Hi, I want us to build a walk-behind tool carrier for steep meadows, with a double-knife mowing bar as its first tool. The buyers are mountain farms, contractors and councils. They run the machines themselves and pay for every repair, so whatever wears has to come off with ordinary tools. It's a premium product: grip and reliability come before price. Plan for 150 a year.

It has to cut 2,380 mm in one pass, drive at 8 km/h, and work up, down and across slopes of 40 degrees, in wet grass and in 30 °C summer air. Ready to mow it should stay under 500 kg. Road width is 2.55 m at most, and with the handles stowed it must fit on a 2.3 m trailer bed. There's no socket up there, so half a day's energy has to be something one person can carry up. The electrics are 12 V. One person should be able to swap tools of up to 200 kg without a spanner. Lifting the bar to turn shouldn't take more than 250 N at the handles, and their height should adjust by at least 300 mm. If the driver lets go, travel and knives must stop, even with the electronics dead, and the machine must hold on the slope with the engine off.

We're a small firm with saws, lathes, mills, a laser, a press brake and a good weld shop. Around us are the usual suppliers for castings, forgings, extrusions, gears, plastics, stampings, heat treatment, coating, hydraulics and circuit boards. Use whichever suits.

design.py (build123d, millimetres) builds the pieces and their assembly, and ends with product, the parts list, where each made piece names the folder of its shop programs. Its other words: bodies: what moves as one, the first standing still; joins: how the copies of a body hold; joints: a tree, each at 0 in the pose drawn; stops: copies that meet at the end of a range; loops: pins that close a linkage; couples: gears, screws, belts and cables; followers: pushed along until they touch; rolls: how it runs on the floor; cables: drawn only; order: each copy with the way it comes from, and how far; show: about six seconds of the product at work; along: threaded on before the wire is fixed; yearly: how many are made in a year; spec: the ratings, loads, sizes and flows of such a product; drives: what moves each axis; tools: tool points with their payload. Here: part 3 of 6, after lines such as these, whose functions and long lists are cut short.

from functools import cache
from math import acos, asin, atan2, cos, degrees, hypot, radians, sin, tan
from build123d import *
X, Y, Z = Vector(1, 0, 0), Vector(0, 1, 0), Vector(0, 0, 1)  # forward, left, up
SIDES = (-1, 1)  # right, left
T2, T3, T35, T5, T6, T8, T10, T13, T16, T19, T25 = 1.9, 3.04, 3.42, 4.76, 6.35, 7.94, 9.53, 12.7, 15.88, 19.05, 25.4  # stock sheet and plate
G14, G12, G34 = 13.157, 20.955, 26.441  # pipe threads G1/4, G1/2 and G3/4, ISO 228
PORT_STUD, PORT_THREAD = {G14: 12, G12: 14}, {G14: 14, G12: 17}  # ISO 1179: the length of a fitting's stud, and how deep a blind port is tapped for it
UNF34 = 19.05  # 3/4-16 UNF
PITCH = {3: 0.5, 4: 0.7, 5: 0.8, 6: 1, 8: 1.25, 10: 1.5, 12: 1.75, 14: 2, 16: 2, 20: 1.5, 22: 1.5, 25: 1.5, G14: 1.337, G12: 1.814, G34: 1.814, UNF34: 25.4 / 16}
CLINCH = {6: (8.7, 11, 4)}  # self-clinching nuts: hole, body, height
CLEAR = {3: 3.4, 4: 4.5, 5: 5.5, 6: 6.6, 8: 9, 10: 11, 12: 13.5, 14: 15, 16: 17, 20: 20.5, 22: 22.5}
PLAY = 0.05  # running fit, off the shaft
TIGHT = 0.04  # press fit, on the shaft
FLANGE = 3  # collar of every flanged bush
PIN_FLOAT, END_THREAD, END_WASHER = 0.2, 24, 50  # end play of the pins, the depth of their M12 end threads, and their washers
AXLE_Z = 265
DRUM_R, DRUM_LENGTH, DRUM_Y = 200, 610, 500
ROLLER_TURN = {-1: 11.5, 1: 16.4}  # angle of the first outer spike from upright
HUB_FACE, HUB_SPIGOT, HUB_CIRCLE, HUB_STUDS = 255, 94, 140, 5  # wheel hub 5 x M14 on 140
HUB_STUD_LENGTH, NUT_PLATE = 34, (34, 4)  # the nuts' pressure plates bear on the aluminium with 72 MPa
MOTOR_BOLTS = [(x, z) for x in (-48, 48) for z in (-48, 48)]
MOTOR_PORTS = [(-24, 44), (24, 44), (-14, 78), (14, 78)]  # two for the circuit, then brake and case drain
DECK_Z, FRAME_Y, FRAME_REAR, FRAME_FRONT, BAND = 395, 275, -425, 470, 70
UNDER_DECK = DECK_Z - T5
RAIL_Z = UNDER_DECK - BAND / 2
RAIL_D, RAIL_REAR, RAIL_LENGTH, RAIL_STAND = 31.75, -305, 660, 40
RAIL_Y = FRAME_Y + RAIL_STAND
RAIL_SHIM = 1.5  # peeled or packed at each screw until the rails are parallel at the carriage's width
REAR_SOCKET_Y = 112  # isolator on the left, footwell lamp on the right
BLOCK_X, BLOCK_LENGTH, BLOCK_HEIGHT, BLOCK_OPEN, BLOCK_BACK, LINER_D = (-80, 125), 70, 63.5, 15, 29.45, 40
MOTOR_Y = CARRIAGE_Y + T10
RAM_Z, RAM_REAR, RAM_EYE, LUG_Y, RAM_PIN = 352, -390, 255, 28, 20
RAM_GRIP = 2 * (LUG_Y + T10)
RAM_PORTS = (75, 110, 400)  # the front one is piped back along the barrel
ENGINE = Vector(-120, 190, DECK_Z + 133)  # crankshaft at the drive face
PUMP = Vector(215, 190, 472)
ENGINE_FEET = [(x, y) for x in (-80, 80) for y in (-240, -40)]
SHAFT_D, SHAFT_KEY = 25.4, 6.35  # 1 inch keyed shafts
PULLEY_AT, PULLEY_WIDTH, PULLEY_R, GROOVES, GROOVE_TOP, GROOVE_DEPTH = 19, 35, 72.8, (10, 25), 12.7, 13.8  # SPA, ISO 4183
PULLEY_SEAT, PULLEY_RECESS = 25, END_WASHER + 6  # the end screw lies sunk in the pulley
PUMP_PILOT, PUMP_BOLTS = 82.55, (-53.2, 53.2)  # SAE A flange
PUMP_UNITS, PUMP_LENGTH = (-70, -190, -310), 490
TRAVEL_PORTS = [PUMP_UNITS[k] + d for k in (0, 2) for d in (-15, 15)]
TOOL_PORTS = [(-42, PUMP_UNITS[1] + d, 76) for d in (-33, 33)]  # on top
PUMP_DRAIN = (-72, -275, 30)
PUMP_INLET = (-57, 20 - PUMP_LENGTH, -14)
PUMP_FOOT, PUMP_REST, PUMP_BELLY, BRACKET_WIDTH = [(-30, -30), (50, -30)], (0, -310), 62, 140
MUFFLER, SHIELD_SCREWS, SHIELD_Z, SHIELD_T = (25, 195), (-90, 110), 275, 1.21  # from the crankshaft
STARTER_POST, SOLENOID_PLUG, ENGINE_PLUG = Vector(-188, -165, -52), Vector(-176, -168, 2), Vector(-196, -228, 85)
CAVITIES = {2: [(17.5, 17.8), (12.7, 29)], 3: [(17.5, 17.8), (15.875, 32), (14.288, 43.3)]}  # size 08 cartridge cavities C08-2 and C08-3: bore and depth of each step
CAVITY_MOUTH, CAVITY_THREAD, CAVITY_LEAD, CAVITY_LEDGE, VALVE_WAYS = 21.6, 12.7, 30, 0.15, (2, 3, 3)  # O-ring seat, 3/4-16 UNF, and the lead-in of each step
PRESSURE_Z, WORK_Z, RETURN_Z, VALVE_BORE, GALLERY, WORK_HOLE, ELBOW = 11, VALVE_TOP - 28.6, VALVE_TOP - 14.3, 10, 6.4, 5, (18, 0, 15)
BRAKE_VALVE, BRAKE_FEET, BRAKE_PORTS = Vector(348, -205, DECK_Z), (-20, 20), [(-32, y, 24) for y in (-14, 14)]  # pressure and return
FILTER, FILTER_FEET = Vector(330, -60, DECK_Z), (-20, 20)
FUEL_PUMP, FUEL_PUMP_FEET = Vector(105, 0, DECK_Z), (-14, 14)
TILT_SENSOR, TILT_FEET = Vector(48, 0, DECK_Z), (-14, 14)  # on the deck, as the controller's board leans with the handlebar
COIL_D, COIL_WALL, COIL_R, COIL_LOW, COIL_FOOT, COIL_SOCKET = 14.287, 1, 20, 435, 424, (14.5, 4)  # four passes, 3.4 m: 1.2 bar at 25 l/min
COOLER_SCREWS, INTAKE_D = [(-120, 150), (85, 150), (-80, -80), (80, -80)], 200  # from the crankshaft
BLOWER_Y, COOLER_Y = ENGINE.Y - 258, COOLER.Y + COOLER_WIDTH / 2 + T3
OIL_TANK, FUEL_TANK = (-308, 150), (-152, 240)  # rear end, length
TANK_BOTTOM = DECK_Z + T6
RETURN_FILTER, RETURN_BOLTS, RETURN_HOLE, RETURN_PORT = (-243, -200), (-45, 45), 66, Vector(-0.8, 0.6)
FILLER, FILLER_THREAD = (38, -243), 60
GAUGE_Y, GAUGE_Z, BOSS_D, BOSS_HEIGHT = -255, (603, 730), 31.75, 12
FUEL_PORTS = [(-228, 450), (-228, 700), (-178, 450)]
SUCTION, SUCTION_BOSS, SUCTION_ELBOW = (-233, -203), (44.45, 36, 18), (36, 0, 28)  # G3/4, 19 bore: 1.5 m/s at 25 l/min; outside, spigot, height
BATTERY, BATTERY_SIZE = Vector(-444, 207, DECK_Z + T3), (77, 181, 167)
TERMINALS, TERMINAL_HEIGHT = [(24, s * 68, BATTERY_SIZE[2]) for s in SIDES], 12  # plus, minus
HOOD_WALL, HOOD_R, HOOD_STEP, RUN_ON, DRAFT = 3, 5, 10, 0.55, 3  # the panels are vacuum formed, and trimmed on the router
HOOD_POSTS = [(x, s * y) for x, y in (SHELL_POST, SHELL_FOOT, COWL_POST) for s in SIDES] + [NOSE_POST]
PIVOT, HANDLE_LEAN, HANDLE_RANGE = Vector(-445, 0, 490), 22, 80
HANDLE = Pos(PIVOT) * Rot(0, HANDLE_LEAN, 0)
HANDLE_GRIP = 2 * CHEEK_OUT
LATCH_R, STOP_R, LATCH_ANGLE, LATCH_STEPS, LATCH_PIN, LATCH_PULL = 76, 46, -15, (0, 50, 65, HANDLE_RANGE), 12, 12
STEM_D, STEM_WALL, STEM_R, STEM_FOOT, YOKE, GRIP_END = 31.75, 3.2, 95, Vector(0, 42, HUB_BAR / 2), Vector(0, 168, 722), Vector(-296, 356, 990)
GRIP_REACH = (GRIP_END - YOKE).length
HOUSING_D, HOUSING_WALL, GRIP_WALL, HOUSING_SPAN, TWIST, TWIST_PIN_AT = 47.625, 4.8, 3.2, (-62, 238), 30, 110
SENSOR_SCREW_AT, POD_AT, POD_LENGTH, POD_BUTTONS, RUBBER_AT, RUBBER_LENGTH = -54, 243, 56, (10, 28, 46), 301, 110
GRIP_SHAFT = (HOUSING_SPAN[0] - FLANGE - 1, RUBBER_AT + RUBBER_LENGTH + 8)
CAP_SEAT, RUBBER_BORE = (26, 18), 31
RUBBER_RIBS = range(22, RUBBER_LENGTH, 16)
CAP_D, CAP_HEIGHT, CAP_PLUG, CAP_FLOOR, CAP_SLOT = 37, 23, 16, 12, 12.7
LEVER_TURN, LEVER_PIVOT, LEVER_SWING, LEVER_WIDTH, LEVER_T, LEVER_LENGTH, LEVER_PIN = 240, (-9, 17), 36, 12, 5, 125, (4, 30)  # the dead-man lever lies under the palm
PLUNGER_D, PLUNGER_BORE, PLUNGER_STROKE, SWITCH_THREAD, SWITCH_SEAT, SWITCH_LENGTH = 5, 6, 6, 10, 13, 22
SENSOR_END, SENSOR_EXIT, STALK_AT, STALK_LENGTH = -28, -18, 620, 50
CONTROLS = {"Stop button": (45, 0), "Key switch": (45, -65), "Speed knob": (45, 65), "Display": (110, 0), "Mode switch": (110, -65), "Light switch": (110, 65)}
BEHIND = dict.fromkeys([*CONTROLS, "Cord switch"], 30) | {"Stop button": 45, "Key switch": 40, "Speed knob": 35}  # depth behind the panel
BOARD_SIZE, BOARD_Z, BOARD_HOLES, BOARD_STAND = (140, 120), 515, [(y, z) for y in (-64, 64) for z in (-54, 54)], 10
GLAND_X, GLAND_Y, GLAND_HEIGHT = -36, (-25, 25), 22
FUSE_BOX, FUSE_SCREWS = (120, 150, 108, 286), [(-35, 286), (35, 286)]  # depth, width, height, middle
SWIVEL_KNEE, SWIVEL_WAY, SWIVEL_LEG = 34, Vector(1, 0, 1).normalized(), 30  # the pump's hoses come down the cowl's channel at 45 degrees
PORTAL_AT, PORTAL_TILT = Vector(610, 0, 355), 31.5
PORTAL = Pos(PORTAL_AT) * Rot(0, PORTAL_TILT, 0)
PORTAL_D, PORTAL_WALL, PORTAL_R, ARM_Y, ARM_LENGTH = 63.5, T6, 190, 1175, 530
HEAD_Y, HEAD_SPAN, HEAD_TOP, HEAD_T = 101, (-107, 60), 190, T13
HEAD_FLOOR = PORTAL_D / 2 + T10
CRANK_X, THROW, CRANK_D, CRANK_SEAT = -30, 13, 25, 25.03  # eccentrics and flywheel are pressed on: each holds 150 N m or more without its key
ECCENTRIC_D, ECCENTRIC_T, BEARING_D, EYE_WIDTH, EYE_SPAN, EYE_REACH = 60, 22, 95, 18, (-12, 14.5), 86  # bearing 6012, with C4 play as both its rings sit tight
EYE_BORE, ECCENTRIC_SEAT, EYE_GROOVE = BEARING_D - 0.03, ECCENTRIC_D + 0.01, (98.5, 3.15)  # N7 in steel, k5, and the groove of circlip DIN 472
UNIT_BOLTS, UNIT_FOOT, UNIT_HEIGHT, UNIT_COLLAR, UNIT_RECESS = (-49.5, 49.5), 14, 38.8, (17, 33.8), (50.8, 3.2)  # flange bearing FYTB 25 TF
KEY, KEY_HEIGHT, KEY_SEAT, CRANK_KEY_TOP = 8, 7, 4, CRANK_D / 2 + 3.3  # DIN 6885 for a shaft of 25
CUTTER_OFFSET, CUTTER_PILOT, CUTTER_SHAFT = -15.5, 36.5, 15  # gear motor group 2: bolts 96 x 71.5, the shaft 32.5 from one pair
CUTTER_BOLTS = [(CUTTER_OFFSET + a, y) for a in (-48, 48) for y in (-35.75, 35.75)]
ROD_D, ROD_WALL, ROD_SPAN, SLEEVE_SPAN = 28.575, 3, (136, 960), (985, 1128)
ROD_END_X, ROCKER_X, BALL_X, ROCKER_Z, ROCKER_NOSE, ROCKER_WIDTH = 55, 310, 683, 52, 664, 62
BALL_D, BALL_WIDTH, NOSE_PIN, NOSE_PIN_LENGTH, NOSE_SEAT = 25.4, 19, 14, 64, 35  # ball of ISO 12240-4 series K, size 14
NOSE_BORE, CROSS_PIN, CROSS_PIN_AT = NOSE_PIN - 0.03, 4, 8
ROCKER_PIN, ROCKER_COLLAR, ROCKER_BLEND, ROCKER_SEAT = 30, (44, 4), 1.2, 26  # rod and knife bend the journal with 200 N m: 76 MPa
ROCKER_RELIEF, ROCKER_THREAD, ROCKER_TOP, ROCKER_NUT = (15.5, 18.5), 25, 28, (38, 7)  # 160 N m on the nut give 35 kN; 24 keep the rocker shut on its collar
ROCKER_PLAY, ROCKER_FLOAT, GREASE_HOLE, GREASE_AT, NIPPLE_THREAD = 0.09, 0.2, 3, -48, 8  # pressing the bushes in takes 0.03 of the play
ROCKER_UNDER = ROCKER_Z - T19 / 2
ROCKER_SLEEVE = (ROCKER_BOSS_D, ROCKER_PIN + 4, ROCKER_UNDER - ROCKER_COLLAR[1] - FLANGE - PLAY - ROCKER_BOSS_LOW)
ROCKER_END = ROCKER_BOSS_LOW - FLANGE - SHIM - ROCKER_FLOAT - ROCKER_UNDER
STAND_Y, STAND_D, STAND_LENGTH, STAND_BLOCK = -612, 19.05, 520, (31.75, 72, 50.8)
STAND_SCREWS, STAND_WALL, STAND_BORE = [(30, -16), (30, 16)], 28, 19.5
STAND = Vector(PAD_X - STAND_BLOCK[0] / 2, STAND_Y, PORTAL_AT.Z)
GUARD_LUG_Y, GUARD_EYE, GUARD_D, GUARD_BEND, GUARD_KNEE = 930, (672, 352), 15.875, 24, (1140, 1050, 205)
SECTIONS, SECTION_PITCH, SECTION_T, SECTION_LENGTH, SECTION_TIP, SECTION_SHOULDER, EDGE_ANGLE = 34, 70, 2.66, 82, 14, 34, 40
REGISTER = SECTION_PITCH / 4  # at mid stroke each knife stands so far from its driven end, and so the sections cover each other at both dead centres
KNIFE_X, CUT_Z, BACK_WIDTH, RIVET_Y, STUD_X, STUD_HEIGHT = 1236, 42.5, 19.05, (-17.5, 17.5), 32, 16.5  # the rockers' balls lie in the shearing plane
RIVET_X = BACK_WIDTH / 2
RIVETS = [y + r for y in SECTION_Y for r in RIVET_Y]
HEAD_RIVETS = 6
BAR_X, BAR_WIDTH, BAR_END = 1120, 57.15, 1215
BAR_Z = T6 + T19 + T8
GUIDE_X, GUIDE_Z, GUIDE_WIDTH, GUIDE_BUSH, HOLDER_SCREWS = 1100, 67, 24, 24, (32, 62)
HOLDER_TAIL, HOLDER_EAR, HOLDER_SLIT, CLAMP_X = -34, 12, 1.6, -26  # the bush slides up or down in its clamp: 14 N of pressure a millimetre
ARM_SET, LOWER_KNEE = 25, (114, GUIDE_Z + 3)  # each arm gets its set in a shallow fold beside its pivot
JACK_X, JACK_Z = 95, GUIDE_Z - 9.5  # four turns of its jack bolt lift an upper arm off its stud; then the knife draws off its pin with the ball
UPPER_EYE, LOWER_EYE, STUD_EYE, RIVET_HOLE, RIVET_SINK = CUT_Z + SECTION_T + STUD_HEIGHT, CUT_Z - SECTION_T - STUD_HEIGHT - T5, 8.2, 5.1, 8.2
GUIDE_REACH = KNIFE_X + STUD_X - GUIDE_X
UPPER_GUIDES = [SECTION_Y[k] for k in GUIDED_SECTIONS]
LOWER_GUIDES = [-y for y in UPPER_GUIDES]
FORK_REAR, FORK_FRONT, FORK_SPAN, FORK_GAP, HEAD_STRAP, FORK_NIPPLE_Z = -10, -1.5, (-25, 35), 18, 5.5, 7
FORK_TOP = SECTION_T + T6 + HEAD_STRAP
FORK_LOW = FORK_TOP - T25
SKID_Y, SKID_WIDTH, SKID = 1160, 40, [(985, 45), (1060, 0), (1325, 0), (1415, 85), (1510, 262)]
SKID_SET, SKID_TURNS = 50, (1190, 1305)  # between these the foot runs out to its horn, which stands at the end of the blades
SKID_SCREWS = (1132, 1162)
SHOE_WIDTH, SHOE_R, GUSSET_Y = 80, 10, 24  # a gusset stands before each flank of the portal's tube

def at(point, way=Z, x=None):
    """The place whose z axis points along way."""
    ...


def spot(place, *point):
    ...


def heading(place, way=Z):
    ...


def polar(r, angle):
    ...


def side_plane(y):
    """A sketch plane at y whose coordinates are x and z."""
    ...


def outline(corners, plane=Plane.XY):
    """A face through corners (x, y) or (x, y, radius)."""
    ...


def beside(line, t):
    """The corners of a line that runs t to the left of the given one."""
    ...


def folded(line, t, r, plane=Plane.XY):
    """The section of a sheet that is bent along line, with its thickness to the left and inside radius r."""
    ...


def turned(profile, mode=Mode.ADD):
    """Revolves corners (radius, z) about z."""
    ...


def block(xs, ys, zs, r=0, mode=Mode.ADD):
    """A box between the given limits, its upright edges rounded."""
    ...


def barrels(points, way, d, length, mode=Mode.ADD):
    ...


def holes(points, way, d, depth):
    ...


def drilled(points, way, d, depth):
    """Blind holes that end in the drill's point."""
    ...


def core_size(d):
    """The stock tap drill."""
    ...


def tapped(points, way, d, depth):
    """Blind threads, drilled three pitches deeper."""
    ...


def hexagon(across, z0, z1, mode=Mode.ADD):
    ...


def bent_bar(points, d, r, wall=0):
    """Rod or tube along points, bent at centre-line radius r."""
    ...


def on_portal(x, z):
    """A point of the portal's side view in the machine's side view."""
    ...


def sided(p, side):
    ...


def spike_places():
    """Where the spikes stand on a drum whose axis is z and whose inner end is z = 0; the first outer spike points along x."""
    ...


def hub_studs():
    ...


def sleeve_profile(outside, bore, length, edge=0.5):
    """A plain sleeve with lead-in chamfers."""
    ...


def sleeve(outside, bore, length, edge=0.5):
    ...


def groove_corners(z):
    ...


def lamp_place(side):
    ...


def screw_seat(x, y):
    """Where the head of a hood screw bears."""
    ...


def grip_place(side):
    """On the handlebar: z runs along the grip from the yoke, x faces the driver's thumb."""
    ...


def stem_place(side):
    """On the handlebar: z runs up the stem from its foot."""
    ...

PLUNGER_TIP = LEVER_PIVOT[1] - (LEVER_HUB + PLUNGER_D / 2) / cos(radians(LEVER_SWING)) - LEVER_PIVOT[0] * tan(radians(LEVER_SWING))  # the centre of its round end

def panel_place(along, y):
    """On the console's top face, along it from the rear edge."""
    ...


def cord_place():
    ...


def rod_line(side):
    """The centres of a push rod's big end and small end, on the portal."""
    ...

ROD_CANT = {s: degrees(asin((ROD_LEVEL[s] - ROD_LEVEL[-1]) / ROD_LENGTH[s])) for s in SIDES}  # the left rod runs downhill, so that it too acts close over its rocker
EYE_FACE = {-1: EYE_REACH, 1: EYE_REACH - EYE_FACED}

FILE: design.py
def make_rocker():
    """Its pivot is the origin; the push rod takes the tail, and the nose has the pin that the knife's ball slides on."""
    tail, nose = ROD_END_X - ROCKER_X, ROCKER_NOSE - ROCKER_X
    with BuildPart() as p:
        extrude(outline([(tail - 20, -20, 19), (0, -ROCKER_WIDTH / 2, 200), (nose, -15), (nose, 15), (0, ROCKER_WIDTH / 2, 200), (tail - 20, 20, 19)]), T19, Z)
        holes([(0, 0)], Z, ROCKER_SEAT, T19)
        holes([(tail, 0)], Z, 16, T19)
        holes([(nose, 0, T19 / 2)], -X, NOSE_BORE, NOSE_SEAT + 1)
        holes([(nose - NOSE_SEAT + CROSS_PIN_AT, 0)], Z, CROSS_PIN, T19)
    return p.part


def make_rocker_boss():
    return sleeve(*ROCKER_SLEEVE)


def rocker_pin_profile(stock=0):
    """The rocker is clamped on z = 0. Only turned lengths set the end play: from under the collar to the lower end."""
    r, seat, collar, under = (ROCKER_PIN - ROCKER_PLAY) / 2 + stock, (ROCKER_SEAT + TIGHT) / 2 + stock, ROCKER_COLLAR[0] / 2, -ROCKER_COLLAR[1]
    crest, root, (low, high) = ROCKER_THREAD / 2, ROCKER_THREAD / 2 - 1.15, ROCKER_RELIEF
    return [(0, ROCKER_END), (r - 1, ROCKER_END), (r, ROCKER_END + 1), (r, under - 2 * ROCKER_BLEND), (r + ROCKER_BLEND, under), (collar, under), (collar, 0), (seat, 0),
            (seat, low - 1), (crest, low), (root, low), (root, high), (crest, high), (crest, ROCKER_TOP - 1), (crest - 1, ROCKER_TOP), (0, ROCKER_TOP)]


def make_rocker_pin():
    """Grease goes from the nipple in its top to the room between the two bushes."""
    with BuildPart() as p:
        turned(rocker_pin_profile())
        tapped([(0, 0, ROCKER_END)], Z, 12, END_THREAD)
        holes([(0, 0, ROCKER_TOP)], -Z, 8, NIPPLE_THREAD)
        drilled([(0, 0, ROCKER_TOP)], -Z, core_size(8), ROCKER_TOP - GREASE_AT)
        holes([(ROCKER_PIN, 0, GREASE_AT)], -X, GREASE_HOLE, 2 * ROCKER_PIN)
    return p.part


def nose_pin_profile(stock=0):
    r = NOSE_PIN / 2 + stock
    return [(0, 0), (r - 1, 0), (r, 1), (r, NOSE_PIN_LENGTH - 1), (r - 1, NOSE_PIN_LENGTH), (0, NOSE_PIN_LENGTH)]


def make_nose_pin():
    """Ground plain from end to end; the knife's 1.8 kN bend it with 127 MPa."""
    with BuildPart() as p:
        turned(nose_pin_profile())
        holes([(-NOSE_PIN, 0, CROSS_PIN_AT)], X, CROSS_PIN, 2 * NOSE_PIN)
    return p.part


def shoe_line():
    top, floor = on_portal(ARM_LENGTH, 38), BAR_Z - T8
    return [top, (top[0] - (top[1] - floor) * tan(radians(PORTAL_TILT)), floor), (BAR_X + BAR_WIDTH, floor)]


def make_end_shoe():
    """Closes a portal arm and carries the bar back."""
    with BuildPart() as p:
        extrude(folded(shoe_line(), T8, SHOE_R, side_plane(-SHOE_WIDTH / 2)), SHOE_WIDTH, Y)
        holes([(x, y, BAR_Z - T8) for x in SKID_SCREWS for y in (SKID_Y - ARM_Y, ARM_Y - SKID_Y)], Z, CLEAR[10], T8)
    return p.part


def make_shoe_gusset():
    """Two of them box the shoe's fold, so that the bar's pull reaches the tube without twisting the strip."""
    top, heel, _ = beside(shoe_line(), T8)
    with BuildPart() as p:
        extrude(outline([top, (*heel, SHOE_R), (BAR_X - 1, BAR_Z), (BAR_X - 1, 72, 10)], Plane.XZ), T8, Y)
    return p.part


def make_guard_lug():
    x, z, r = PORTAL_AT.X, PORTAL_AT.Z, PORTAL_D / 2
    with BuildPart() as p:
        extrude(outline([(x + 15, z + 22), (GUARD_EYE[0] + 15, GUARD_EYE[1] + 15, 14), (GUARD_EYE[0] + 15, GUARD_EYE[1] - 15, 14), (x + 15, z - 22)], Plane.XZ), T6, Y)
        holes([(x, 0, z)], Y, 2 * r, T6)
        holes([(GUARD_EYE[0], 0, GUARD_EYE[1])], Y, CLEAR[8], T6)
    return p.part


def guard_path(side):
    """From the lug on the portal, forward to the skid's horn and down along it."""
    horn = [Vector(x, side * (SKID_Y + SKID_SET), z) for x, z in beside(SKID, T6 + GUARD_D / 2)[-2:]]
    up = (horn[1] - horn[0]).normalized()
    start = Vector(GUARD_EYE[0], side * (GUARD_LUG_Y + T6), GUARD_EYE[1])
    return [start, start + Y * (side * 60), sided(Vector(GUARD_KNEE), side), horn[1] + up * 14, horn[1] - up * 100]


def guard_rod(side):
    path = guard_path(side)
    with BuildPart() as p:
        bent_bar(path, GUARD_D, GUARD_BEND)
        tapped(path[:1], Y * side, 8, 16)
    return p.part


def make_right_guard():
    return guard_rod(-1)


def make_left_guard():
    return guard_rod(1)


def skid(side):
    """Its horn stands outside its foot, clear of the blades. Both skids are cut from one blank and folded opposite ways."""
    h, (start, end) = SKID_WIDTH / 2, SKID_TURNS
    edge = lambda y: [(SKID[0][0] - 20, y), (start, y, 30), (end, y + SKID_SET, 30), (SKID[-1][0] + 20, y + SKID_SET)]
    with BuildPart() as p:
        extrude(folded(SKID, T6, 16, side_plane(-h - SKID_SET)), 2 * (h + SKID_SET), Y)
        extrude(outline([(x, side * y, *r) for x, y, *r in edge(-h) + edge(h)[::-1]], Plane.XY.offset(-1)), 300, Z, mode=Mode.INTERSECT)
    return p.part


def make_right_skid():
    return skid(-1)


def make_left_skid():
    return skid(1)


def make_skid_block():
    with BuildPart() as p:
        block((SKID_SCREWS[0] - 16, SKID_SCREWS[1] + 16), (-14, 14), (0, T19), 4)
        holes([(x, 0) for x in SKID_SCREWS], Z, 10, T19)
    return p.part


def make_stand_pad():
    with BuildPart() as p:
        extrude(outline([(y, z, 5) for y, z in ((-28, -25), (48, -25), (48, 25), (-28, 25))], Plane.YZ), T10, X)
        holes([(0, y, z) for y, z in STAND_SCREWS], X, 8, T10)
    return p.part


def make_stand_clamp():
    depth, width, height = STAND_BLOCK
    with BuildPart() as p:
        block((-depth / 2, depth / 2), (-STAND_WALL, width - STAND_WALL), (-height / 2, height / 2))
        holes([(0, 0, -height / 2)], Z, STAND_BORE, height)
        holes([(-depth / 2, y, z) for y, z in STAND_SCREWS], X, CLEAR[8], depth)
        holes([(0, 0, 0)], -Y, 10, STAND_WALL)
    return p.part


def make_stand_rod():
    with BuildPart() as p:
        barrels([(0, 0, 0)], Z, STAND_D, STAND_LENGTH)
        tapped([(0, 0, STAND_LENGTH)], -Z, 8, 14)
    return p.part


def foot_profile():
    return [(0, -12), (36, -12), (37.5, -10.5), (37.5, -5), (16, 0), (0, 0)]


def make_stand_foot():
    with BuildPart() as p:
        turned(foot_profile())
    return p.part


# Cutter bar

def make_bar_back():
    with BuildPart() as p:
        block((BAR_X, BAR_X + BAR_WIDTH), (-BAR_END, BAR_END), (0, T19))
        holes([(GUIDE_X + x, y) for x in HOLDER_SCREWS for y in UPPER_GUIDES + LOWER_GUIDES], Z, CLEAR[8], T19)
        holes([(x, s * SKID_Y) for x in SKID_SCREWS for s in SIDES], Z, CLEAR[10], T19)
        holes([(x, s * (2 * ARM_Y - SKID_Y)) for x in SKID_SCREWS for s in SIDES], Z, CLEAR[10], T19)
    return p.part


def holder_blank():
    half = [(HOLDER_TAIL, HOLDER_EAR, 2), (-18, HOLDER_EAR, 2), (-18, 21, 6), (22, 19, 30), (JACK_X + 12, 13, 8)]
    with BuildPart() as p:
        extrude(outline([(x, -y, r) for x, y, r in half] + half[::-1]), T16, Z)
    return p.part


def make_guide_holder():
    """Its slit tail clamps the arm's bush at the height that gives the pressure."""
    with BuildPart() as p:
        add(holder_blank())
        holes([(0, 0)], Z, GUIDE_BUSH, T16)
        holes([(x, 0) for x in (*HOLDER_SCREWS, JACK_X)], Z, 8, T16)
        holes([(CLAMP_X, 0, T16 / 2)], -Y, 6, HOLDER_EAR)
        holes([(CLAMP_X, 0, T16 / 2)], Y, CLEAR[6], HOLDER_EAR)
        block((HOLDER_TAIL, 0), (-HOLDER_SLIT / 2, HOLDER_SLIT / 2), (0, T16), mode=Mode.SUBTRACT)
    return p.part


def guide_arm(line, pin_z):
    """A spring arm from its pivot at x = 0 to the knife's stud, as fitted. Leaf (29 N/mm) and bush (28 N/mm at the stud) give way in series: with its preload it presses with 145 N."""
    with BuildPart() as p:
        extrude(folded([(-GUIDE_WIDTH / 2, GUIDE_Z), (ARM_SET, GUIDE_Z), *line, (GUIDE_REACH + GUIDE_WIDTH / 2, pin_z)], T5, 9.6, side_plane(-GUIDE_WIDTH / 2)), GUIDE_WIDTH, Y)
        block((-GUIDE_WIDTH / 2, GUIDE_REACH + GUIDE_WIDTH / 2), (-GUIDE_WIDTH / 2, GUIDE_WIDTH / 2), (0, 2 * GUIDE_Z), GUIDE_WIDTH / 2 - 1, Mode.INTERSECT)
        holes([(0, 0, GUIDE_Z)], Z, CLEAR[10], T5)
        holes([(GUIDE_REACH, 0, pin_z)], Z, STUD_EYE, T5)
    return p.part


def make_upper_arm():
    return guide_arm([(JACK_X + 50, UPPER_EYE)], UPPER_EYE)


def make_lower_arm():
    return guide_arm([LOWER_KNEE, (LOWER_KNEE[0], LOWER_EYE)], LOWER_EYE)


def section_outline():
    w, tip = SECTION_PITCH / 2 - 0.25, SECTION_TIP / 2
    return [(0, -w, 1.5), (SECTION_SHOULDER, -w), (SECTION_LENGTH, -tip, 1.5), (SECTION_LENGTH, tip, 1.5), (SECTION_SHOULDER, w), (0, w, 1.5)]


def section_holes():
    return [(RIVET_X, y) for y in RIVET_Y] + [(STUD_X, 0)]


def make_knife_section():
    """The blade is hardened from its flat shearing face, z = 0, and both flanks are ground to an edge; its back, and the root round the rivets, stay tough."""
    run = SECTION_T / tan(radians(EDGE_ANGLE))
    with BuildPart() as p:
        extrude(outline(section_outline()), SECTION_T, Z)
        for s in SIDES:
            root, tip = Vector(SECTION_SHOULDER, s * (SECTION_PITCH / 2 - 0.25)), Vector(SECTION_LENGTH, s * SECTION_TIP / 2)
            along = (tip - root).normalized()
            across = Plane(root - along * 15, x_dir=Z.cross(along) * -s, z_dir=along * -s)
            extrude(outline([(-run, -SECTION_T), (2 * run, 2 * SECTION_T), (-run, 2 * SECTION_T)], across), 85, along, mode=Mode.SUBTRACT)
        with Locations(*[at(c, -Z) for c in section_holes()]):
            CounterSinkHole(RIVET_HOLE / 2, RIVET_SINK / 2, counter_sink_angle=90)
    return p.part


SUNK_HEAD = [(0, 0.1), (4, 0.1), (2.5, 1.6)]  # the tail of a 5 mm rivet, upset into the countersink and below the shearing face


def carrier_profile():
    seat = SECTION_T + STUD_HEIGHT
    return [*SUNK_HEAD, (2.5, SECTION_T), (7, SECTION_T), (7, seat), (4, seat), (4, seat + 4), (3, seat + 5), (0, seat + 5)]


def make_carrier_stud():
    """Riveted into a section; a guide arm presses on its case-hardened shoulder."""
    with BuildPart() as p:
        turned(carrier_profile())
    return p.part


def make_knife_back():
    half = SECTIONS * SECTION_PITCH / 2
    with BuildPart() as p:
        block((0, BACK_WIDTH), (REGISTER - half, REGISTER + half), (0, T6))
        holes([(RIVET_X, y) for y in RIVETS], Z, RIVET_HOLE, T6)
    return p.part


BALL = spot(PORTAL, BALL_X, 0, ROCKER_Z)
FORK = Vector(BALL.X - KNIFE_X, -ARM_Y)
FORK_NIPPLE = Vector(FORK.X, FORK.Y + FORK_SPAN[1], FORK_NIPPLE_Z)


def head_outline():
    (y0, y1), rear, end = (FORK.Y + y for y in FORK_SPAN), FORK.X + FORK_REAR, RIVETS[HEAD_RIVETS - 1] + 12
    return [(rear, y0, 3), (BACK_WIDTH, y0, 3), (BACK_WIDTH, end, 6), (0, end, 6), (0, y1 + 40, 30), (FORK_FRONT - 6, y1, 4), (rear, y1, 3)]


def head_blank():
    with BuildPart() as p:
        extrude(outline(head_outline(), Plane.XY.offset(FORK_LOW)), T25, Z)
    return p.part


def make_knife_head():
    """A fork with an upright, hardened groove for the rocker's ball, and a long strap that is riveted to the knife back; z = 0 is the shearing plane."""
    with BuildPart() as p:
        add(head_blank())
        block((FORK_FRONT, BACK_WIDTH + 1), (-ARM_Y - 50, 0), (FORK_LOW, FORK_TOP - HEAD_STRAP), mode=Mode.SUBTRACT)
        block((FORK.X + 2 * FORK_REAR, FORK.X), (FORK.Y - FORK_GAP / 2, FORK.Y + FORK_GAP / 2), (FORK_LOW, FORK_TOP), mode=Mode.SUBTRACT)
        holes([FORK + Z * FORK_LOW], Z, BALL_D + PLAY, T25)
        holes([(RIVET_X, y, FORK_TOP) for y in RIVETS[:HEAD_RIVETS]], -Z, RIVET_HOLE, HEAD_STRAP)
        holes([FORK_NIPPLE], -Y, 6, NIPPLE_THREAD)
        holes([FORK_NIPPLE], -Y, core_size(6), FORK_SPAN[1])
    return p.part


# Standard parts: a screw bears on z = 0 and its shank points to -z; nuts and washers stand on z = 0

CAP_HEAD = {3: (5.5, 2.5), 6: (10, 5), 8: (13, 6), 10: (16, 8), 12: (18, 10), 16: (24, 14)}  # head, key
BUTTON_HEAD = {4: (7.6, 2.2, 2.5), 5: (9.5, 2.75, 3), 6: (10.5, 3.3, 4), 8: (14, 4.4, 5), 10: (17.5, 5.5, 6)}  # head, height, key
HEXAGON = {6: (10, 4, 5.2), 8: (13, 5.3, 6.8), 10: (16, 6.4, 8.4), 12: (18, 7.5, 10.8), 14: (21, 8.8, 12.8), 16: (24, 10, 14.8)}  # across flats, head, nut


def shank(d, length):
    return [(0, -length), (d / 2 - 0.6, -length), (d / 2, 0.6 - length)]


@cache
def screw(standard, d, length):
    with BuildPart() as p:
        if standard == "ISO4762":
            head, key = CAP_HEAD[d]
            turned([*shank(d, length), (d / 2, 0), (head / 2, 0), (head / 2, 0.9 * d), (head / 2 - 0.1 * d, d), (0, d)])
            hexagon(key, 0.45 * d, d, Mode.SUBTRACT)
        elif standard == "ISO7380":
            head, height, key = BUTTON_HEAD[d]
            turned([*shank(d, length), (d / 2, 0), (head / 2, 0), (head / 2, 0.15 * height), (0.3 * head, height, 0.3 * head), (0, height)])
            hexagon(key, 0.35 * height, height, Mode.SUBTRACT)
        elif standard == "ISO10642":
            turned([*shank(d, length), (d / 2, -0.62 * d), (1.12 * d, 0), (0, 0)])
            hexagon(0.6 * d, -0.44 * d, 0, Mode.SUBTRACT)
        elif standard == "ISO4017":
            turned([*shank(d, length), (d / 2, 0), (0, 0)])
            hexagon(HEXAGON[d][0], 0, HEXAGON[d][1])
        else:  # set screw
            turned([*shank(d, length), (d / 2, 0), (0, 0)])
            hexagon(d / 2, -0.4 * d, 0, Mode.SUBTRACT)
    return p.part


def nut(d, across, height):
    with BuildPart() as p:
        hexagon(across, 0, height)
        holes([(0, 0, 0)], Z, d, height)
    return p.part


def nylon_nut():
    across, _, height = HEXAGON[8]
    with BuildPart() as p:
        add(nut(8, across, height))
        turned([(4, height), (0.47 * across, height), (0.4 * across, 9.2), (4, 9.2)])
    return p.part


def clinch_nut(d):
    hole, body, height = CLINCH[d]
    return round_part([(d / 2, -0.9), (hole / 2, -0.9), (hole / 2, 0), (body / 2, 0), (body / 2, height), (d / 2, height)])


def ring(outside, bore, height):
    with BuildPart() as p:
        turned([(bore / 2, 0), (outside / 2, 0), (outside / 2, height), (bore / 2, height)])
    return p.part


def dowel(d, length):
    return round_part([(0, 0), (0.4 * d, 0), (d / 2, 0.1 * d), (d / 2, length - 0.1 * d), (0.4 * d, length), (0, length)])


def round_part(profile):
    with BuildPart() as p:
        turned(profile)
    return p.part


def stepped(*steps):
    """The profile of a round part from (diameter, from z, to z)."""
    return [(0, steps[0][1]), *[c for d, z0, z1 in steps for c in ((d / 2, z0), (d / 2, z1))], (0, steps[-1][2])]


def make_key(length):
    with BuildPart() as p:
        with BuildSketch():
            SlotOverall(length, KEY)
        extrude(amount=KEY_HEIGHT)
    return p.part


def make_circlip():
    d, width = EYE_GROOVE
    with BuildPart() as p:
        turned([(d / 2 - 7, 0), (d / 2, 0), (d / 2, width - 0.15), (d / 2 - 7, width - 0.15)])
        block((-d, 0), (-9, 9), (0, width), mode=Mode.SUBTRACT)
    return p.part


def make_slotted_nut():
    d, height = ROCKER_NUT
    with BuildPart() as p:
        turned([(ROCKER_THREAD / 2, 0), (d / 2, 0), (d / 2, height - 2), (d / 2 - 3, height), (ROCKER_THREAD / 2, height)])
        with PolarLocations(d / 2, 4):
            Box(4, 5, 2 * height, mode=Mode.SUBTRACT)
    return p.part


def rivet(grip):
    """Its round head lies on the knife back; as set."""
    return round_part([*SUNK_HEAD, (2.5, grip), (4.4, grip), (3, grip + 3, 3), (0, grip + 3)])


def grease_nipple(d):
    with BuildPart() as p:
        turned([(0, -5.5), (d / 2, -5.5), (d / 2, 3), (2.2, 4.5), (3.25, 7.5), (2.2, 10.5), (0, 10.5)])
        hexagon(d + 1, 0, 3)
    return p.part


# Bought units

def make_wheel_motor():
    with BuildPart() as p:
        turned([(0, 0), (82, 0), (82, 22), (70, 26), (70, 104), (98, 110, 4), (98, 172, 4), (68, 182), (60, 236), (30.05, 236), (30.05, 160), (36, 160), (36, 139.9), (0, 139.9)])
        block((-88, -50), (-40, 40), (28, 92), 6)
        barrels([(-88, y, z) for y, z in MOTOR_PORTS], -X, 19, 30)
        tapped([(x, y, 0) for x, y in MOTOR_BOLTS], Z, 12, 18)
    return p.part


def make_wheel_hub():
    with BuildPart() as p:
        turned(stepped((71, 140, 159.9), (60, 159.9, 238), (172, 238, HUB_FACE), (HUB_SPIGOT, HUB_FACE, HUB_FACE + 16)))
        barrels([(x, y, HUB_FACE) for x, y in hub_studs()], Z, 14, HUB_STUD_LENGTH)
    return p.part


def make_wheel_nut():
    with BuildPart() as p:
        add(nut(14, 22, NUT_PLATE[1] + 13))
        turned([(7, 0), (NUT_PLATE[0] / 2, 0), (NUT_PLATE[0] / 2, NUT_PLATE[1] - 1), (11, NUT_PLATE[1] + 1), (7, NUT_PLATE[1] + 1)])
    return p.part


def make_rail_shim():
    with BuildPart() as p:
        block((-25, 25), (-25, 25), (0, RAIL_SHIM), 3)
        block((-30, 4.5), (-4.5, 4.5), (0, RAIL_SHIM), 4, Mode.SUBTRACT)
    return p.part

def make_liner():
    with BuildPart() as p:
        turned(sleeve_profile(LINER_D, RAIL_D + 0.1, BLOCK_LENGTH, 1))
        block((-12, 12), (0, LINER_D), (0, BLOCK_LENGTH), mode=Mode.SUBTRACT)
        block((-LINER_D, LINER_D), (BLOCK_OPEN, LINER_D), (0, BLOCK_LENGTH), mode=Mode.SUBTRACT)
        holes([(LINER_D / 2, 0, BLOCK_LENGTH / 2)], -X, 5.1, 2.25)
    return p.part


def ram_eye(z):
    barrels([(0, 0.3 - LUG_Y, z)], Y, 36, 2 * LUG_Y - 0.6)
    holes([(0, -LUG_Y, z)], Y, RAM_PIN, 2 * LUG_Y)


def make_ram_barrel():
    with BuildPart() as p:
        turned([(0, 0), (12, 0), (12, 20), (25, 20), (25, 440), (12.55, 440), (12.55, 410), (20, 410), (20, 30), (0, 30)])
        barrels([(21, 0, z) for z in RAM_PORTS], X, 16, 24)
        barrels([(38, 0, z) for z in RAM_PORTS[:2]], Y, 12, 22)
        barrels([(36, 0, RAM_PORTS[1])], Z, 8, RAM_PORTS[2] - RAM_PORTS[1])
        ram_eye(0)
    return p.part


def make_ram_rod():
    with BuildPart() as p:
        turned(stepped((39.9, -440, -410), (25, -410, 0)))
        ram_eye(0)
    return p.part


def make_engine():
    """Crankcase, two finned cylinders, blower housing, air cleaner, starter with its solenoid, control unit, oil filter and muffler."""
    foot, (pot_y, pot_z) = DECK_Z - ENGINE.Z, MUFFLER
    with BuildPart() as p:
        extrude(outline([(-105, foot + 12, 10), (105, foot + 12, 10), (118, 20, 40), (0, 135, 30), (-118, 20, 40)], Plane.XZ), 205, -Y)
        block((-100, 100), (-256, -20), (foot, foot + 26), 14)
        for s in SIDES:
            with BuildPart(mode=Mode.PRIVATE) as pot:
                block((-44, 44), (-185, -55), (70, 200), 18)
                for k in range(5):
                    block((-60, 60), (-195, -42), (112 + 16 * k, 117 + 16 * k), 22)
                block((-38, 38), (-175, -65), (200, 232), 16)
            add(Rot(0, 45 * s, 0) * pot.part)
        extrude(outline([(-95, foot + 14, 50), (95, foot + 14, 50), (180, 135, 30), (130, 195, 20), (-130, 195, 20), (-180, 135, 30)], side_plane(-200)), 58, -Y)
        barrels([(0, BLOWER_Y - ENGINE.Y, 0)], -Y, INTAKE_D, 14)
        barrels([(x, BLOWER_Y - ENGINE.Y, z) for x, z in COOLER_SCREWS], -Y, 16, BLOWER_Y - COOLER_Y)
        tapped([(x, COOLER_Y - ENGINE.Y, z) for x, z in COOLER_SCREWS], Y, 6, 12)
        block((ENGINE_PLUG.X + 16, -140), (ENGINE_PLUG.Y - 22, ENGINE_PLUG.Y + 22), (ENGINE_PLUG.Z - 30, ENGINE_PLUG.Z + 30), 4)
        block((ENGINE_PLUG.X, -140), (ENGINE_PLUG.Y - 11, ENGINE_PLUG.Y + 11), (ENGINE_PLUG.Z - 18, ENGINE_PLUG.Z + 18), 3)
        barrels([SOLENOID_PLUG + Vector(30, -20, 0)], Y, 44, 80)
        barrels([SOLENOID_PLUG], X, 10, 12)
        extrude(outline([(-262, 190), (-256, 252, 14), (-215, 272, 30), (-104, 272, 12), (-98, 190)], Plane.YZ.offset(-85)), 165, X)
        block((-45, 45), (-210, -120), (100, 192), 10)
        barrels([(-146, -190, -52)], Y, 76, 140)
        barrels([STARTER_POST], X, 16, 8)
        tapped([STARTER_POST], X, 6, 10)
        barrels([(146, -150, -66)], Y, 76, 95)
        barrels([(-130, pot_y, pot_z)], X, 130, 285)
        barrels([(s * 108, -60, 155) for s in SIDES], Y, 34, 60)
        bent_bar([(150, pot_y, pot_z + 35), (200, pot_y, pot_z + 35), (200, pot_y + 55, pot_z + 35)], 30, 30)
        barrels([(x, pot_y, pot_z) for x in SHIELD_SCREWS], Z, 18, SHIELD_Z - pot_z)
        tapped([(x, pot_y, SHIELD_Z) for x in SHIELD_SCREWS], -Z, 6, 12)
        tapped([(x, y, foot) for x, y in ENGINE_FEET], Z, 10, 18)
        holes([(0, 0, 0)], -Y, 32.1, 30)
    return p.part


def make_keyed_shaft():
    end = PULLEY_AT + PULLEY_SEAT - 1
    with BuildPart() as p:
        turned(stepped((32, -29.9, PULLEY_AT), (SHAFT_D - 0.02, PULLEY_AT, end)))
        block((0, SHAFT_D / 2 + 2.8), (0.01 - SHAFT_KEY / 2, SHAFT_KEY / 2 - 0.01), (PULLEY_AT, end))
        tapped([(0, 0, end)], -Z, 12, END_THREAD)
    return p.part


def make_belt():
    span, back = (PUMP - ENGINE).length, PULLEY_R + 2
    ribs = [c for z in GROOVES for top, _, _, _ in [groove_corners(z)] for s in [10 * tan(radians(19))] for c in
            ((PULLEY_R + 0.4, top[1]), top, (PULLEY_R - 10, top[1] + s), (PULLEY_R - 10, 2 * z - top[1] - s), (PULLEY_R, 2 * z - top[1]), (PULLEY_R + 0.4, 2 * z - top[1]))]
    section = [(back, ribs[0][1]), *ribs[1:-1], (back, ribs[-1][1])]
    with BuildPart() as p:
        for x, s in ((0, 1), (span, -1)):
            face = outline(section, Plane((x, 0, 0), x_dir=Y * s, z_dir=X * s))
            revolve(face, Axis((x, 0, 0), Z), 180)
            extrude(face, span, X * s)
    return p.part


def make_pumps():
    """Three piston pumps with their solenoids and hose elbows, and three gear pumps on the through drive."""
    with BuildPart() as p:
        extrude(outline([(-68, -14, 12), (0, -56, 45), (68, -14, 12), (68, 14, 12), (0, 56, 45), (-68, 14, 12)], Plane.XZ), 20, -Y)
        barrels([(0, 0, 0)], Y, PUMP_PILOT, 6)
        barrels([(0, -10, 0)], -Y, 84, 360)
        for y in PUMP_UNITS:
            extrude(outline([(x, z, 16) for x, z in ((-56, -PUMP_BELLY), (56, -PUMP_BELLY), (56, 56), (-56, 56))], side_plane(y + 50)), 104, -Y)
            block((-24, 24), (y - 22, y + 22), (56, 96), 4)
            barrels([(-72, y, 77)], X, 35, 144)
        for y in TRAVEL_PORTS:
            barrels([(-50, y, 0)], -X, 20, 43)
            barrels([(-83, y, 0)], -Z, 18, 40)
        barrels(TOOL_PORTS, -Z, 20, 30)
        barrels([PUMP_DRAIN], X, 17, 22)
        for k in range(3):
            face = side_plane(-PUMP_LENGTH + 41 * k)
            extrude(outline([(x, z - 14, 8) for x, z in [polar(46, 15 + 90 * i) for i in range(4)]], face), 40, Y)
            barrels([(20, -PUMP_LENGTH + 20 + 41 * k, -14)], X, 17, 32)
        barrels([(-20, -PUMP_LENGTH + 20, -14)], -X, 30, 52)
        barrels([PUMP_INLET], Y - Z, 24, 30)
        barrels([(0, -PUMP_LENGTH, -14)], Y, 50, 130)
        barrels([(x, -PUMP_LENGTH, z - 14) for x, z in [polar(33, 15 + 90 * i) for i in range(4)]], -Y, 11, 6)
        tapped([(x, 0, 0) for x in PUMP_BOLTS], -Y, 10, 16)
        tapped([(*PUMP_REST, -PUMP_BELLY)], Z, 10, 16)
        holes([(0, 6, 0)], -Y, 32.1, 36)
    return p.part


def footed(feet, width):
    """The foot of a small unit, with its tapped holes."""
    xs, ys = [f[0] for f in feet], [f[1] for f in feet]
    block((min(xs) - width, max(xs) + width), (min(ys) - width, max(ys) + width), (0, 22), 4)
    tapped([(*f, 0) for f in feet], Z, 8, 13)


def make_pressure_filter():
    with BuildPart() as p:
        block((-32, 32), (-25, 25), (0, 70), 8)
        barrels([(0, -25, 40)], -Y, 56, 70)
        barrels([(x, 0, 70) for x in FILTER_FEET], Z, 17, 16)
        tapped([(x, 0, 0) for x in FILTER_FEET], Z, 8, 13)
    return p.part


def make_fuel_pump():
    with BuildPart() as p:
        barrels([(0, 0, 20)], Z, 36, 95)
        barrels([(0, 0, 115)], Z, 10, 12)
        footed([(0, y) for y in FUEL_PUMP_FEET], 11)
    return p.part


def make_tilt_sensor():
    with BuildPart() as p:
        barrels([(0, 0, 20)], Z, 10, 10)
        footed([(0, y) for y in TILT_FEET], 11)
    return p.part


def make_coil_fitting():
    """The tube's end stands on z = 0."""
    with BuildPart() as p:
        block((-10, 10), (-10, 10), (-21, 14), 3)
        barrels([(-10, 0, -11)], -X, 16, 14)
        holes([(0, 0, 0)], Z, COIL_D, 14)
    return p.part


def fitting(thread, reach, *steps):
    """A part that screws into a port: stud, hexagon and the round steps above it."""
    with BuildPart() as p:
        turned(stepped((thread, -reach, 0), *steps))
        hexagon(round(thread + 5), 0, 8)
    return p.part


def cartridge(ways):
    """Each land of its cage carries an O-ring, and lies in one step of the cavity."""
    steps, cage, top = CAVITIES[ways], [], -CAVITY_THREAD + 2
    for (_, above), (d, depth) in zip(steps, steps[1:]):
        land = -above - (2.5 if ways == 3 else 5)
        cage = [(d - PLAY, land - 4.5, land), (d - 2, land, top), *cage]
        top = land - 4.5
    with BuildPart() as p:
        turned(stepped(*cage, (UNF34, -CAVITY_THREAD + 2, 0), (14, 0, 10), (36, 10, 50), (14, 50, 56)))
        hexagon(22.2, 0, 8)
    return p.part


def make_gallery_plug():
    with BuildPart() as p:
        turned(stepped((G14, -PORT_STUD[G14], 0), (18, 0, 4)))
        hexagon(6, -1, 4, Mode.SUBTRACT)
    return p.part


def make_brake_valve():
    """Its brake port looks down through the deck."""
    with BuildPart() as p:
        block((-20, 20), (-30, 30), (0, 42), 3)
        turned(stepped((12, -14, 0), (14, 0, 46), (36, 46, 86)))
        barrels(BRAKE_PORTS, X, 12, 12)
        tapped([(0, y, 0) for y in BRAKE_FEET], Z, 8, 13)
    return p.part


def make_elbow():
    with BuildPart() as p:
        add(fitting(G14, PORT_STUD[G14], (14, 0, 21)))
        barrels([(0, 0, ELBOW[2])], X, 10, ELBOW[0])
    return p.part


def make_swivel_elbow():
    """Its neck passes through the coupler plate; it turns under pressure, so the tool's swing doesn't twist the hose."""
    with BuildPart() as p:
        turned(stepped((G12, -PORT_STUD[G12], 0), (26, 0, T16 + 1), (22, T16 + 1, SWIVEL_KNEE + 6)))
        hexagon(27, T16 + 1, T16 + 10)
        barrels([(0, 0, SWIVEL_KNEE)], SWIVEL_WAY, 19, SWIVEL_LEG)
    return p.part


def make_suction_elbow():
    with BuildPart() as p:
        add(fitting(G34, 14, (30, 0, SUCTION_ELBOW[2] + 15)))
        barrels([(0, 0, SUCTION_ELBOW[2])], X, 24, SUCTION_ELBOW[0])
    return p.part


def make_return_filter():
    with BuildPart() as p:
        with BuildSketch():
            Circle(42)
            SlotCenterToCenter(2 * RETURN_BOLTS[1], 24)
        extrude(amount=8)
        turned(stepped((RETURN_HOLE - 2, -150, 8), (72, 8, 40), (62, 40, 54)))
        barrels([(0, -30, 24)], -Y, 36, 26)
        barrels([RETURN_PORT * 30 + Z * 24], RETURN_PORT, 22, 22)
        holes([(x, 0, 0) for x in RETURN_BOLTS], Z, CLEAR[8], 8)
    return p.part


def make_sight_gauge():
    span = GAUGE_Z[1] - GAUGE_Z[0]
    with BuildPart() as p:
        block((-16, span + 16), (-17, 17), (0, 16), 5)
        block((22, span - 22), (-7, 7), (14, 16), mode=Mode.SUBTRACT)
        holes([(0, 0), (span, 0)], Z, 12.5, 16)
        holes([(0, 0, 8)], X, 6, span)
    return p.part


def make_banjo_bolt():
    """Leads oil or air from the tank to the gauge's channel."""
    with BuildPart() as p:
        add(screw("ISO4017", 12, 30))
        holes([(0, 0, -30)], Z, 6, 25)
        holes([(-6, 0, -8)], X, 4, 12)
    return p.part


def make_fuel_cap():
    r = FILLER_THREAD / 2
    grooves = [c for z in (-9, -2) for c in ((34, z - 1), (33, z), (34, z + 1))]
    return round_part([(r, -16), (34, -16), *grooves, (34, 8, 3), (10, 8), (10, 6), (0, 6), (0, 0), (r, 0)])


def make_battery():
    depth, width, height = BATTERY_SIZE
    with BuildPart() as p:
        block((-depth / 2, depth / 2), (-width / 2, width / 2), (0, height))
        chamfer(p.edges(), 5)
        barrels(TERMINALS, Z, 16, TERMINAL_HEIGHT)
        holes([Vector(t) + Z * TERMINAL_HEIGHT for t in TERMINALS], -Z, 6, 10)
    return p.part


def panel_part(behind, *steps):
    """A switch, gauge or lamp for a 22 mm hole."""
    return round_part(stepped((21.5, -behind, -16), (22, -16, 0), *steps))


def make_key_switch():
    with BuildPart() as p:
        add(panel_part(BEHIND["Key switch"], (30, 0, 8)))
        block((-11, 11), (-2.5, 2.5), (8, 30), 2)
    return p.part


def make_display():
    with BuildPart() as p:
        add(panel_part(BEHIND["Display"], (28, 0, 2)))
        block((-18, 18), (-32, 32), (0, 12), 5)
    return p.part


def make_fuse_box():
    depth, width, height, middle = FUSE_BOX
    with BuildPart() as p:
        block((-height / 2, height / 2), (-55, 55), (0, 16), 6)
        block((-height / 2, height / 2), (-width / 2, width / 2), (16, depth - 14), 6)
        block((-height / 2 - 2, height / 2 + 2), (-width / 2 - 2, width / 2 + 2), (depth - 14, depth), 8)
        for y in (-width / 4, width / 4):  # the lid's catches
            block((-height / 2 - 6, height / 2 + 6), (y - 12, y + 12), (depth - 34, depth + 3), 3)
        tapped([(z - middle, y, 0) for y, z in FUSE_SCREWS], Z, 6, 12)
    return p.part


def gland(bore):
    """Its seal is drawn closed on a cable of that size."""
    with BuildPart() as p:
        turned([(bore / 2, -9), (10, -9), (10, 0), (11.5, 0), (11.5, GLAND_HEIGHT, 4), (bore / 2, GLAND_HEIGHT)])
        hexagon(24, 0, 5)
        holes([(0, 0, 0)], Z, bore, 5)
    return p.part


def make_latch_body():
    with BuildPart() as p:
        barrels([(0, 0, -T16)], Z, 20, T16)
        hexagon(22, 0, 24)
        turned([(0, -T16), (6.025, -T16), (6.025, -4), (7.5, -4), (7.5, 2 + LATCH_PULL), (4.05, 2 + LATCH_PULL), (4.05, 24), (0, 24)], Mode.SUBTRACT)
    return p.part


def make_latch_pin():
    return round_part(stepped((LATCH_PIN, -T16 - FLANGE - 8, -4), (14.9, -4, 2), (8, 2, 24.5), (18, 24.5, 36), (33, 36, 50)))


def make_twist_sensor():
    """A cup over the housing's end, with the return spring inside; the grip's cables pass through its hollow rotor and leave at its side."""
    with BuildPart() as p:
        r = HOUSING_D / 2 + 0.1
        turned([(11, SENSOR_END), (25, SENSOR_END), (28, SENSOR_END + 3), (28, 14), (r, 14), (r, -8), (8.05, -8), (8.05, -14), (11, -14)])
        holes([(0, 0, SENSOR_EXIT)], X, 6, 30)
        holes([(0, 0, SENSOR_SCREW_AT - HOUSING_SPAN[0])], -X, CLEAR[4], 30)
    return p.part


def make_sensor_rotor():
    with BuildPart() as p:
        turned(stepped((16, -13.9, -7.9), (STEM_D, -7.9, -FLANGE - 1), (CAP_SEAT[0] + TIGHT, -FLANGE - 1, 3)))
        holes([(0, 0, 3)], -Z, 11, 17)
    return p.part


def make_stem_lamp():
    """On a stalk; it shines along x."""
    with BuildPart() as p:
        turned(stepped((8, -5, 0), (10, 0, STALK_LENGTH)))
        barrels([(-14, 0, STALK_LENGTH)], X, 50, 28)
        barrels([(14, 0, STALK_LENGTH)], X, 42, 2)
    return p.part


def make_dead_man_switch():
    with BuildPart() as p:
        turned(stepped((12, -SWITCH_THREAD, 0), (17, 0, SWITCH_LENGTH)))
        holes([(0, 0, -SWITCH_THREAD)], Z, PLUNGER_D + PLAY, SWITCH_THREAD + 5 + PLUNGER_STROKE)
    return p.part


def make_switch_plunger():
    with BuildPart() as p:
        barrels([(0, 0, -CAP_PLUG - 5)], Z, PLUNGER_D, CAP_PLUG + 5 + PLUNGER_TIP)
        with Locations((0, 0, PLUNGER_TIP)):
            Sphere(PLUNGER_D / 2)
    return p.part


def make_rubber_grip():
    r = RUBBER_BORE / 2
    ribs = [c for z in RUBBER_RIBS for c in ((17.3, z - 8, 12), (19.2, z, 8))]
    return round_part([(r, 0), (19.5, 0), (19.5, 4), (17.5, 6), *ribs, (17.5, RUBBER_LENGTH), (17.5, RUBBER_LENGTH + 8), (r, RUBBER_LENGTH + 8)])


def make_closed_grip():
    r, end = RUBBER_BORE / 2, GRIP_REACH - 32 - RUBBER_AT
    return round_part([(r, 0), (19.5, 0), (19.5, 4), (17.5, 6), (18.2, RUBBER_LENGTH / 2, 200), (17.5, end + 20, 6), (0, end + 20), (0, end), (r, end)])


def make_cutter_motor():
    """Its shaft seal sees whichever port is the lower, also when the flywheel overruns: the charge pump's 6 bar."""
    o = CUTTER_OFFSET
    with BuildPart() as p:
        block((o - 58, o + 58), (-46, 46), (0, 14), 10)
        block((o - 38, o + 38), (-42, 42), (14, 112), 22)
        barrels([(0, 0, 0)], -Z, CUTTER_PILOT - PLAY, 5)
        barrels([(o + x, y, 112) for x in (-22, 22) for y in (-26, 26)], Z, 13, 6)
        for s in SIDES:
            bent_bar([(o, s * 40, 52), (o, s * 82, 52), Vector(o, s * 82, 52) + heading(PORTAL.inverse()) * 75], 20, 16)
        holes([(a, y, 0) for a, y in CUTTER_BOLTS], Z, CLEAR[8], 14)
        holes([(0, 0, -5)], Z, 20.1, 35)
    return p.part


def make_cutter_shaft():
    with BuildPart() as p:
        turned(stepped((CUTTER_SHAFT - 0.03, -41, -HEAD_T - 1), (20, -HEAD_T - 1, 29.9)))
        block((0, CUTTER_SHAFT / 2 + 1.8), (-1.98, 1.98), (-39, -17))
    return p.part


def make_unit_housing():
    with BuildPart() as p:
        extrude(outline([(-14, -66, 13), (14, -66, 13), (38, 0, 60), (14, 66, 13), (-14, 66, 13), (-38, 0, 60)]), UNIT_FOOT, Z)
        barrels([(0, 0, 0)], Z, 66, 27)
        turned([(0, 0), (17.5, 0), (17.5, 9), (20.05, 9), (20.05, 24), (17.5, 24), (17.5, 27), (0, 27)], Mode.SUBTRACT)
        holes([(0, 0)], Z, *UNIT_RECESS)
        holes([(0, y) for y in UNIT_BOLTS], Z, 11.5, UNIT_FOOT)
    return p.part


def make_unit_insert():
    b, (r, z) = CRANK_D / 2, UNIT_COLLAR
    with BuildPart() as p:
        turned([(b, 3), (r, 3), (r, 9.05), (20, 9.05), (20, 23.95), (r, 23.95), (r, UNIT_HEIGHT), (b, UNIT_HEIGHT)])
        holes([(0, 0, z)], X, 6, r)
    return p.part


def make_rod_end():
    with BuildPart() as p:
        Cylinder(21, 15)
        barrels([(-12, 0, 0)], -X, 16, 54)
        Sphere(14.3, mode=Mode.SUBTRACT)
    return p.part


def bored_ball(d, bore, width):
    with BuildPart() as p:
        Sphere(d / 2)
        Box(2 * d, 2 * d, width, mode=Mode.INTERSECT)
        Cylinder((bore + 0.06) / 2, width, mode=Mode.SUBTRACT)
    return p.part


def make_guide_bush():
    low, r = BAR_Z - T16, GUIDE_BUSH / 2
    return round_part([(7.03, low + 2), (r, low + 2), (r, GUIDE_Z - 6), (7.03, GUIDE_Z - 6)])


def make_guide_pivot():
    low = BAR_Z - T16
    with BuildPart() as p:
        turned(stepped((20, low, low + 1.95), (14, low + 1.95, GUIDE_Z - 5.95), (22, GUIDE_Z - 5.95, GUIDE_Z)))
        tapped([(0, 0, GUIDE_Z)], -Z, 10, 14)
    return p.part


def make_clamp_lever():
    with BuildPart() as p:
        turned(stepped((10, 0, 26), (25, 26, 52)))
        extrude(outline([(0, 36), (72, 44, 4), (72, 54, 4), (0, 50)], side_plane(-6)), 12, Y)
    return p.part


def make_lock_screw():
    with BuildPart() as p:
        turned(stepped((10, -22, 0), (22, 0, 22)))
        barrels([(-30, 0, 14)], X, 8, 60)
    return p.part


# Places

def mirrored(y, side, t):
    """The y at which a plate of thickness t starts, if its inner face lies at y on that side."""
    return y if side > 0 else -y - t


def motor_place(side):
    return at((0, side * MOTOR_Y, AXLE_Z), Y * side, X)


def roller_place(side, y):
    up, ahead = polar(1, ROLLER_TURN[side])
    return at((0, side * y, AXLE_Z), Y * side, (ahead, 0, up))


def rail_place(side):
    return Pos(0, side * RAIL_Y, RAIL_Z) * Rot(90 + 90 * side, 0, 0)


def eye_place(side):
    big, small = rod_line(side)
    return PORTAL * at(big, Z, (small.X - big.X, small.Y - big.Y, 0))


def rod_place(side, along=0):
    return eye_place(side) * Rot(0, ROD_CANT[side], 0) * Pos(along, 0, 0)


def tube_end(side, k):
    """The inner (0) or outer (1) end of a push rod's tube, whose spigot sits on the eye's face."""
    return rod_place(side, EYE_FACE[side] - EYE_REACH + ROD_SPAN[k])


def knife_place(side, y=0, x=0, z=0):
    """On the upper knife (driven from the right) or the lower one, which is the same knife turned over."""
    return Pos(KNIFE_X, 0, CUT_Z) * Rot(90 + 90 * side, 0, 0) * Pos(x, y, z)


def from_below(points):
    return [at((x, y, UNDER_DECK), -Z) for x, y in points]


def copies(name, count):
    return [f"{name}-{k + 1}" for k in range(count)]


def threads(points, way, d, depth, male=False, pitch=None):
    return [{"male": male, "d": d, "pitch": pitch or PITCH[d], "from": tuple(Vector(p)), "to": tuple(Vector(p) + way * depth)} for p in points]


def put(places, part):
    return [place * part for place in places]


SPIKES = [roller_place(s, DRUM_Y) * p for s in SIDES for p in spike_places()]
BLOCKS = [at((x, s * RAIL_Y, RAIL_Z), X * s, Z) for s in SIDES for x in BLOCK_X]
GUIDES = UPPER_GUIDES + LOWER_GUIDES
DISC_Y = MOTOR_Y + HUB_FACE
OIL_REAR, FUEL_FRONT = OIL_TANK[0], sum(FUEL_TANK)
GAUGE_BOSSES = [at((OIL_REAR, GAUGE_Y, z), -X, Z) for z in GAUGE_Z]
PORT_BOSSES = [at((FUEL_FRONT, *p), X, way) for p, way in zip(FUEL_PORTS, (Z, -Z, Y))]
OUTLET = at((*SUCTION, TANK_BOTTOM), -Z, X)
PULLEYS = [at(shaft, Y, X) for shaft in (ENGINE, PUMP)]
RAM_PINS = [at((x, RAM_GRIP / 2, RAM_Z), -Y) for x in (RAM_REAR, RAM_EYE)]
HANDLE_PIN_AT = at(PIVOT + Y * (HANDLE_GRIP / 2), -Y)
RIGHT_GRIP, LEFT_GRIP = (HANDLE * grip_place(s) for s in SIDES)
CAP = RIGHT_GRIP * Pos(0, 0, GRIP_SHAFT[1]) * Rot(0, 0, LEVER_TURN)
DEAD_MAN = CAP * Pos(LEVER_PIVOT[0], 0, LEVER_PIVOT[1])
STALK = HANDLE * stem_place(1) * at((0, STEM_D / 2, STALK_AT), Y, -Z)
PANELS = {name: HANDLE * panel_place(*place) for name, place in CONTROLS.items()} | {"Cord switch": HANDLE * cord_place()}
LAMPS = [lamp_place(s) for s in SIDES]
FOOT_LAMP, ISOLATOR = (at((FRAME_REAR, s * REAR_SOCKET_Y, RAIL_Z), -X, Z) for s in SIDES)
RING_NUTS = [(p, T2) for p in PANELS.values()] + [(p, HOOD_WALL) for p in LAMPS] + [(FOOT_LAMP, T6), (ISOLATOR, T6)]
BOARD = HANDLE * at((T35 / 2 - BOARD_STAND, 0, BOARD_Z), -X, -Y)
UNITS = [PORTAL * Pos(CRANK_X, 0, HEAD_FLOOR), PORTAL * Pos(CRANK_X, 0, HEAD_TOP) * Rot(180, 0, 0)]
CUTTER = PORTAL * Pos(CRANK_X, 0, HEAD_TOP + HEAD_T)
ROCKERS = [PORTAL * Pos(ROCKER_X, s * ARM_Y, ROCKER_UNDER) for s in SIDES]
SMALL_ENDS = [PORTAL * Pos(rod_line(s)[1]) for s in SIDES]
ALONG_ROD, BACK_ALONG_ROD = Rot(0, 90, 0), Rot(0, -90, 0)
BAR_SCREWS = [(x, s * SKID_Y) for s in SIDES for x in SKID_SCREWS]
SHOE_SCREWS = [(x, s * (2 * ARM_Y - SKID_Y)) for s in SIDES for x in SKID_SCREWS]
HOOD_SCREWS = [screw_seat(*c) for c in HOOD_POSTS]
LEVER = at(STAND - Y * (STAND_D / 2), -Y, (-sin(radians(65)), 0, -cos(radians(65))))
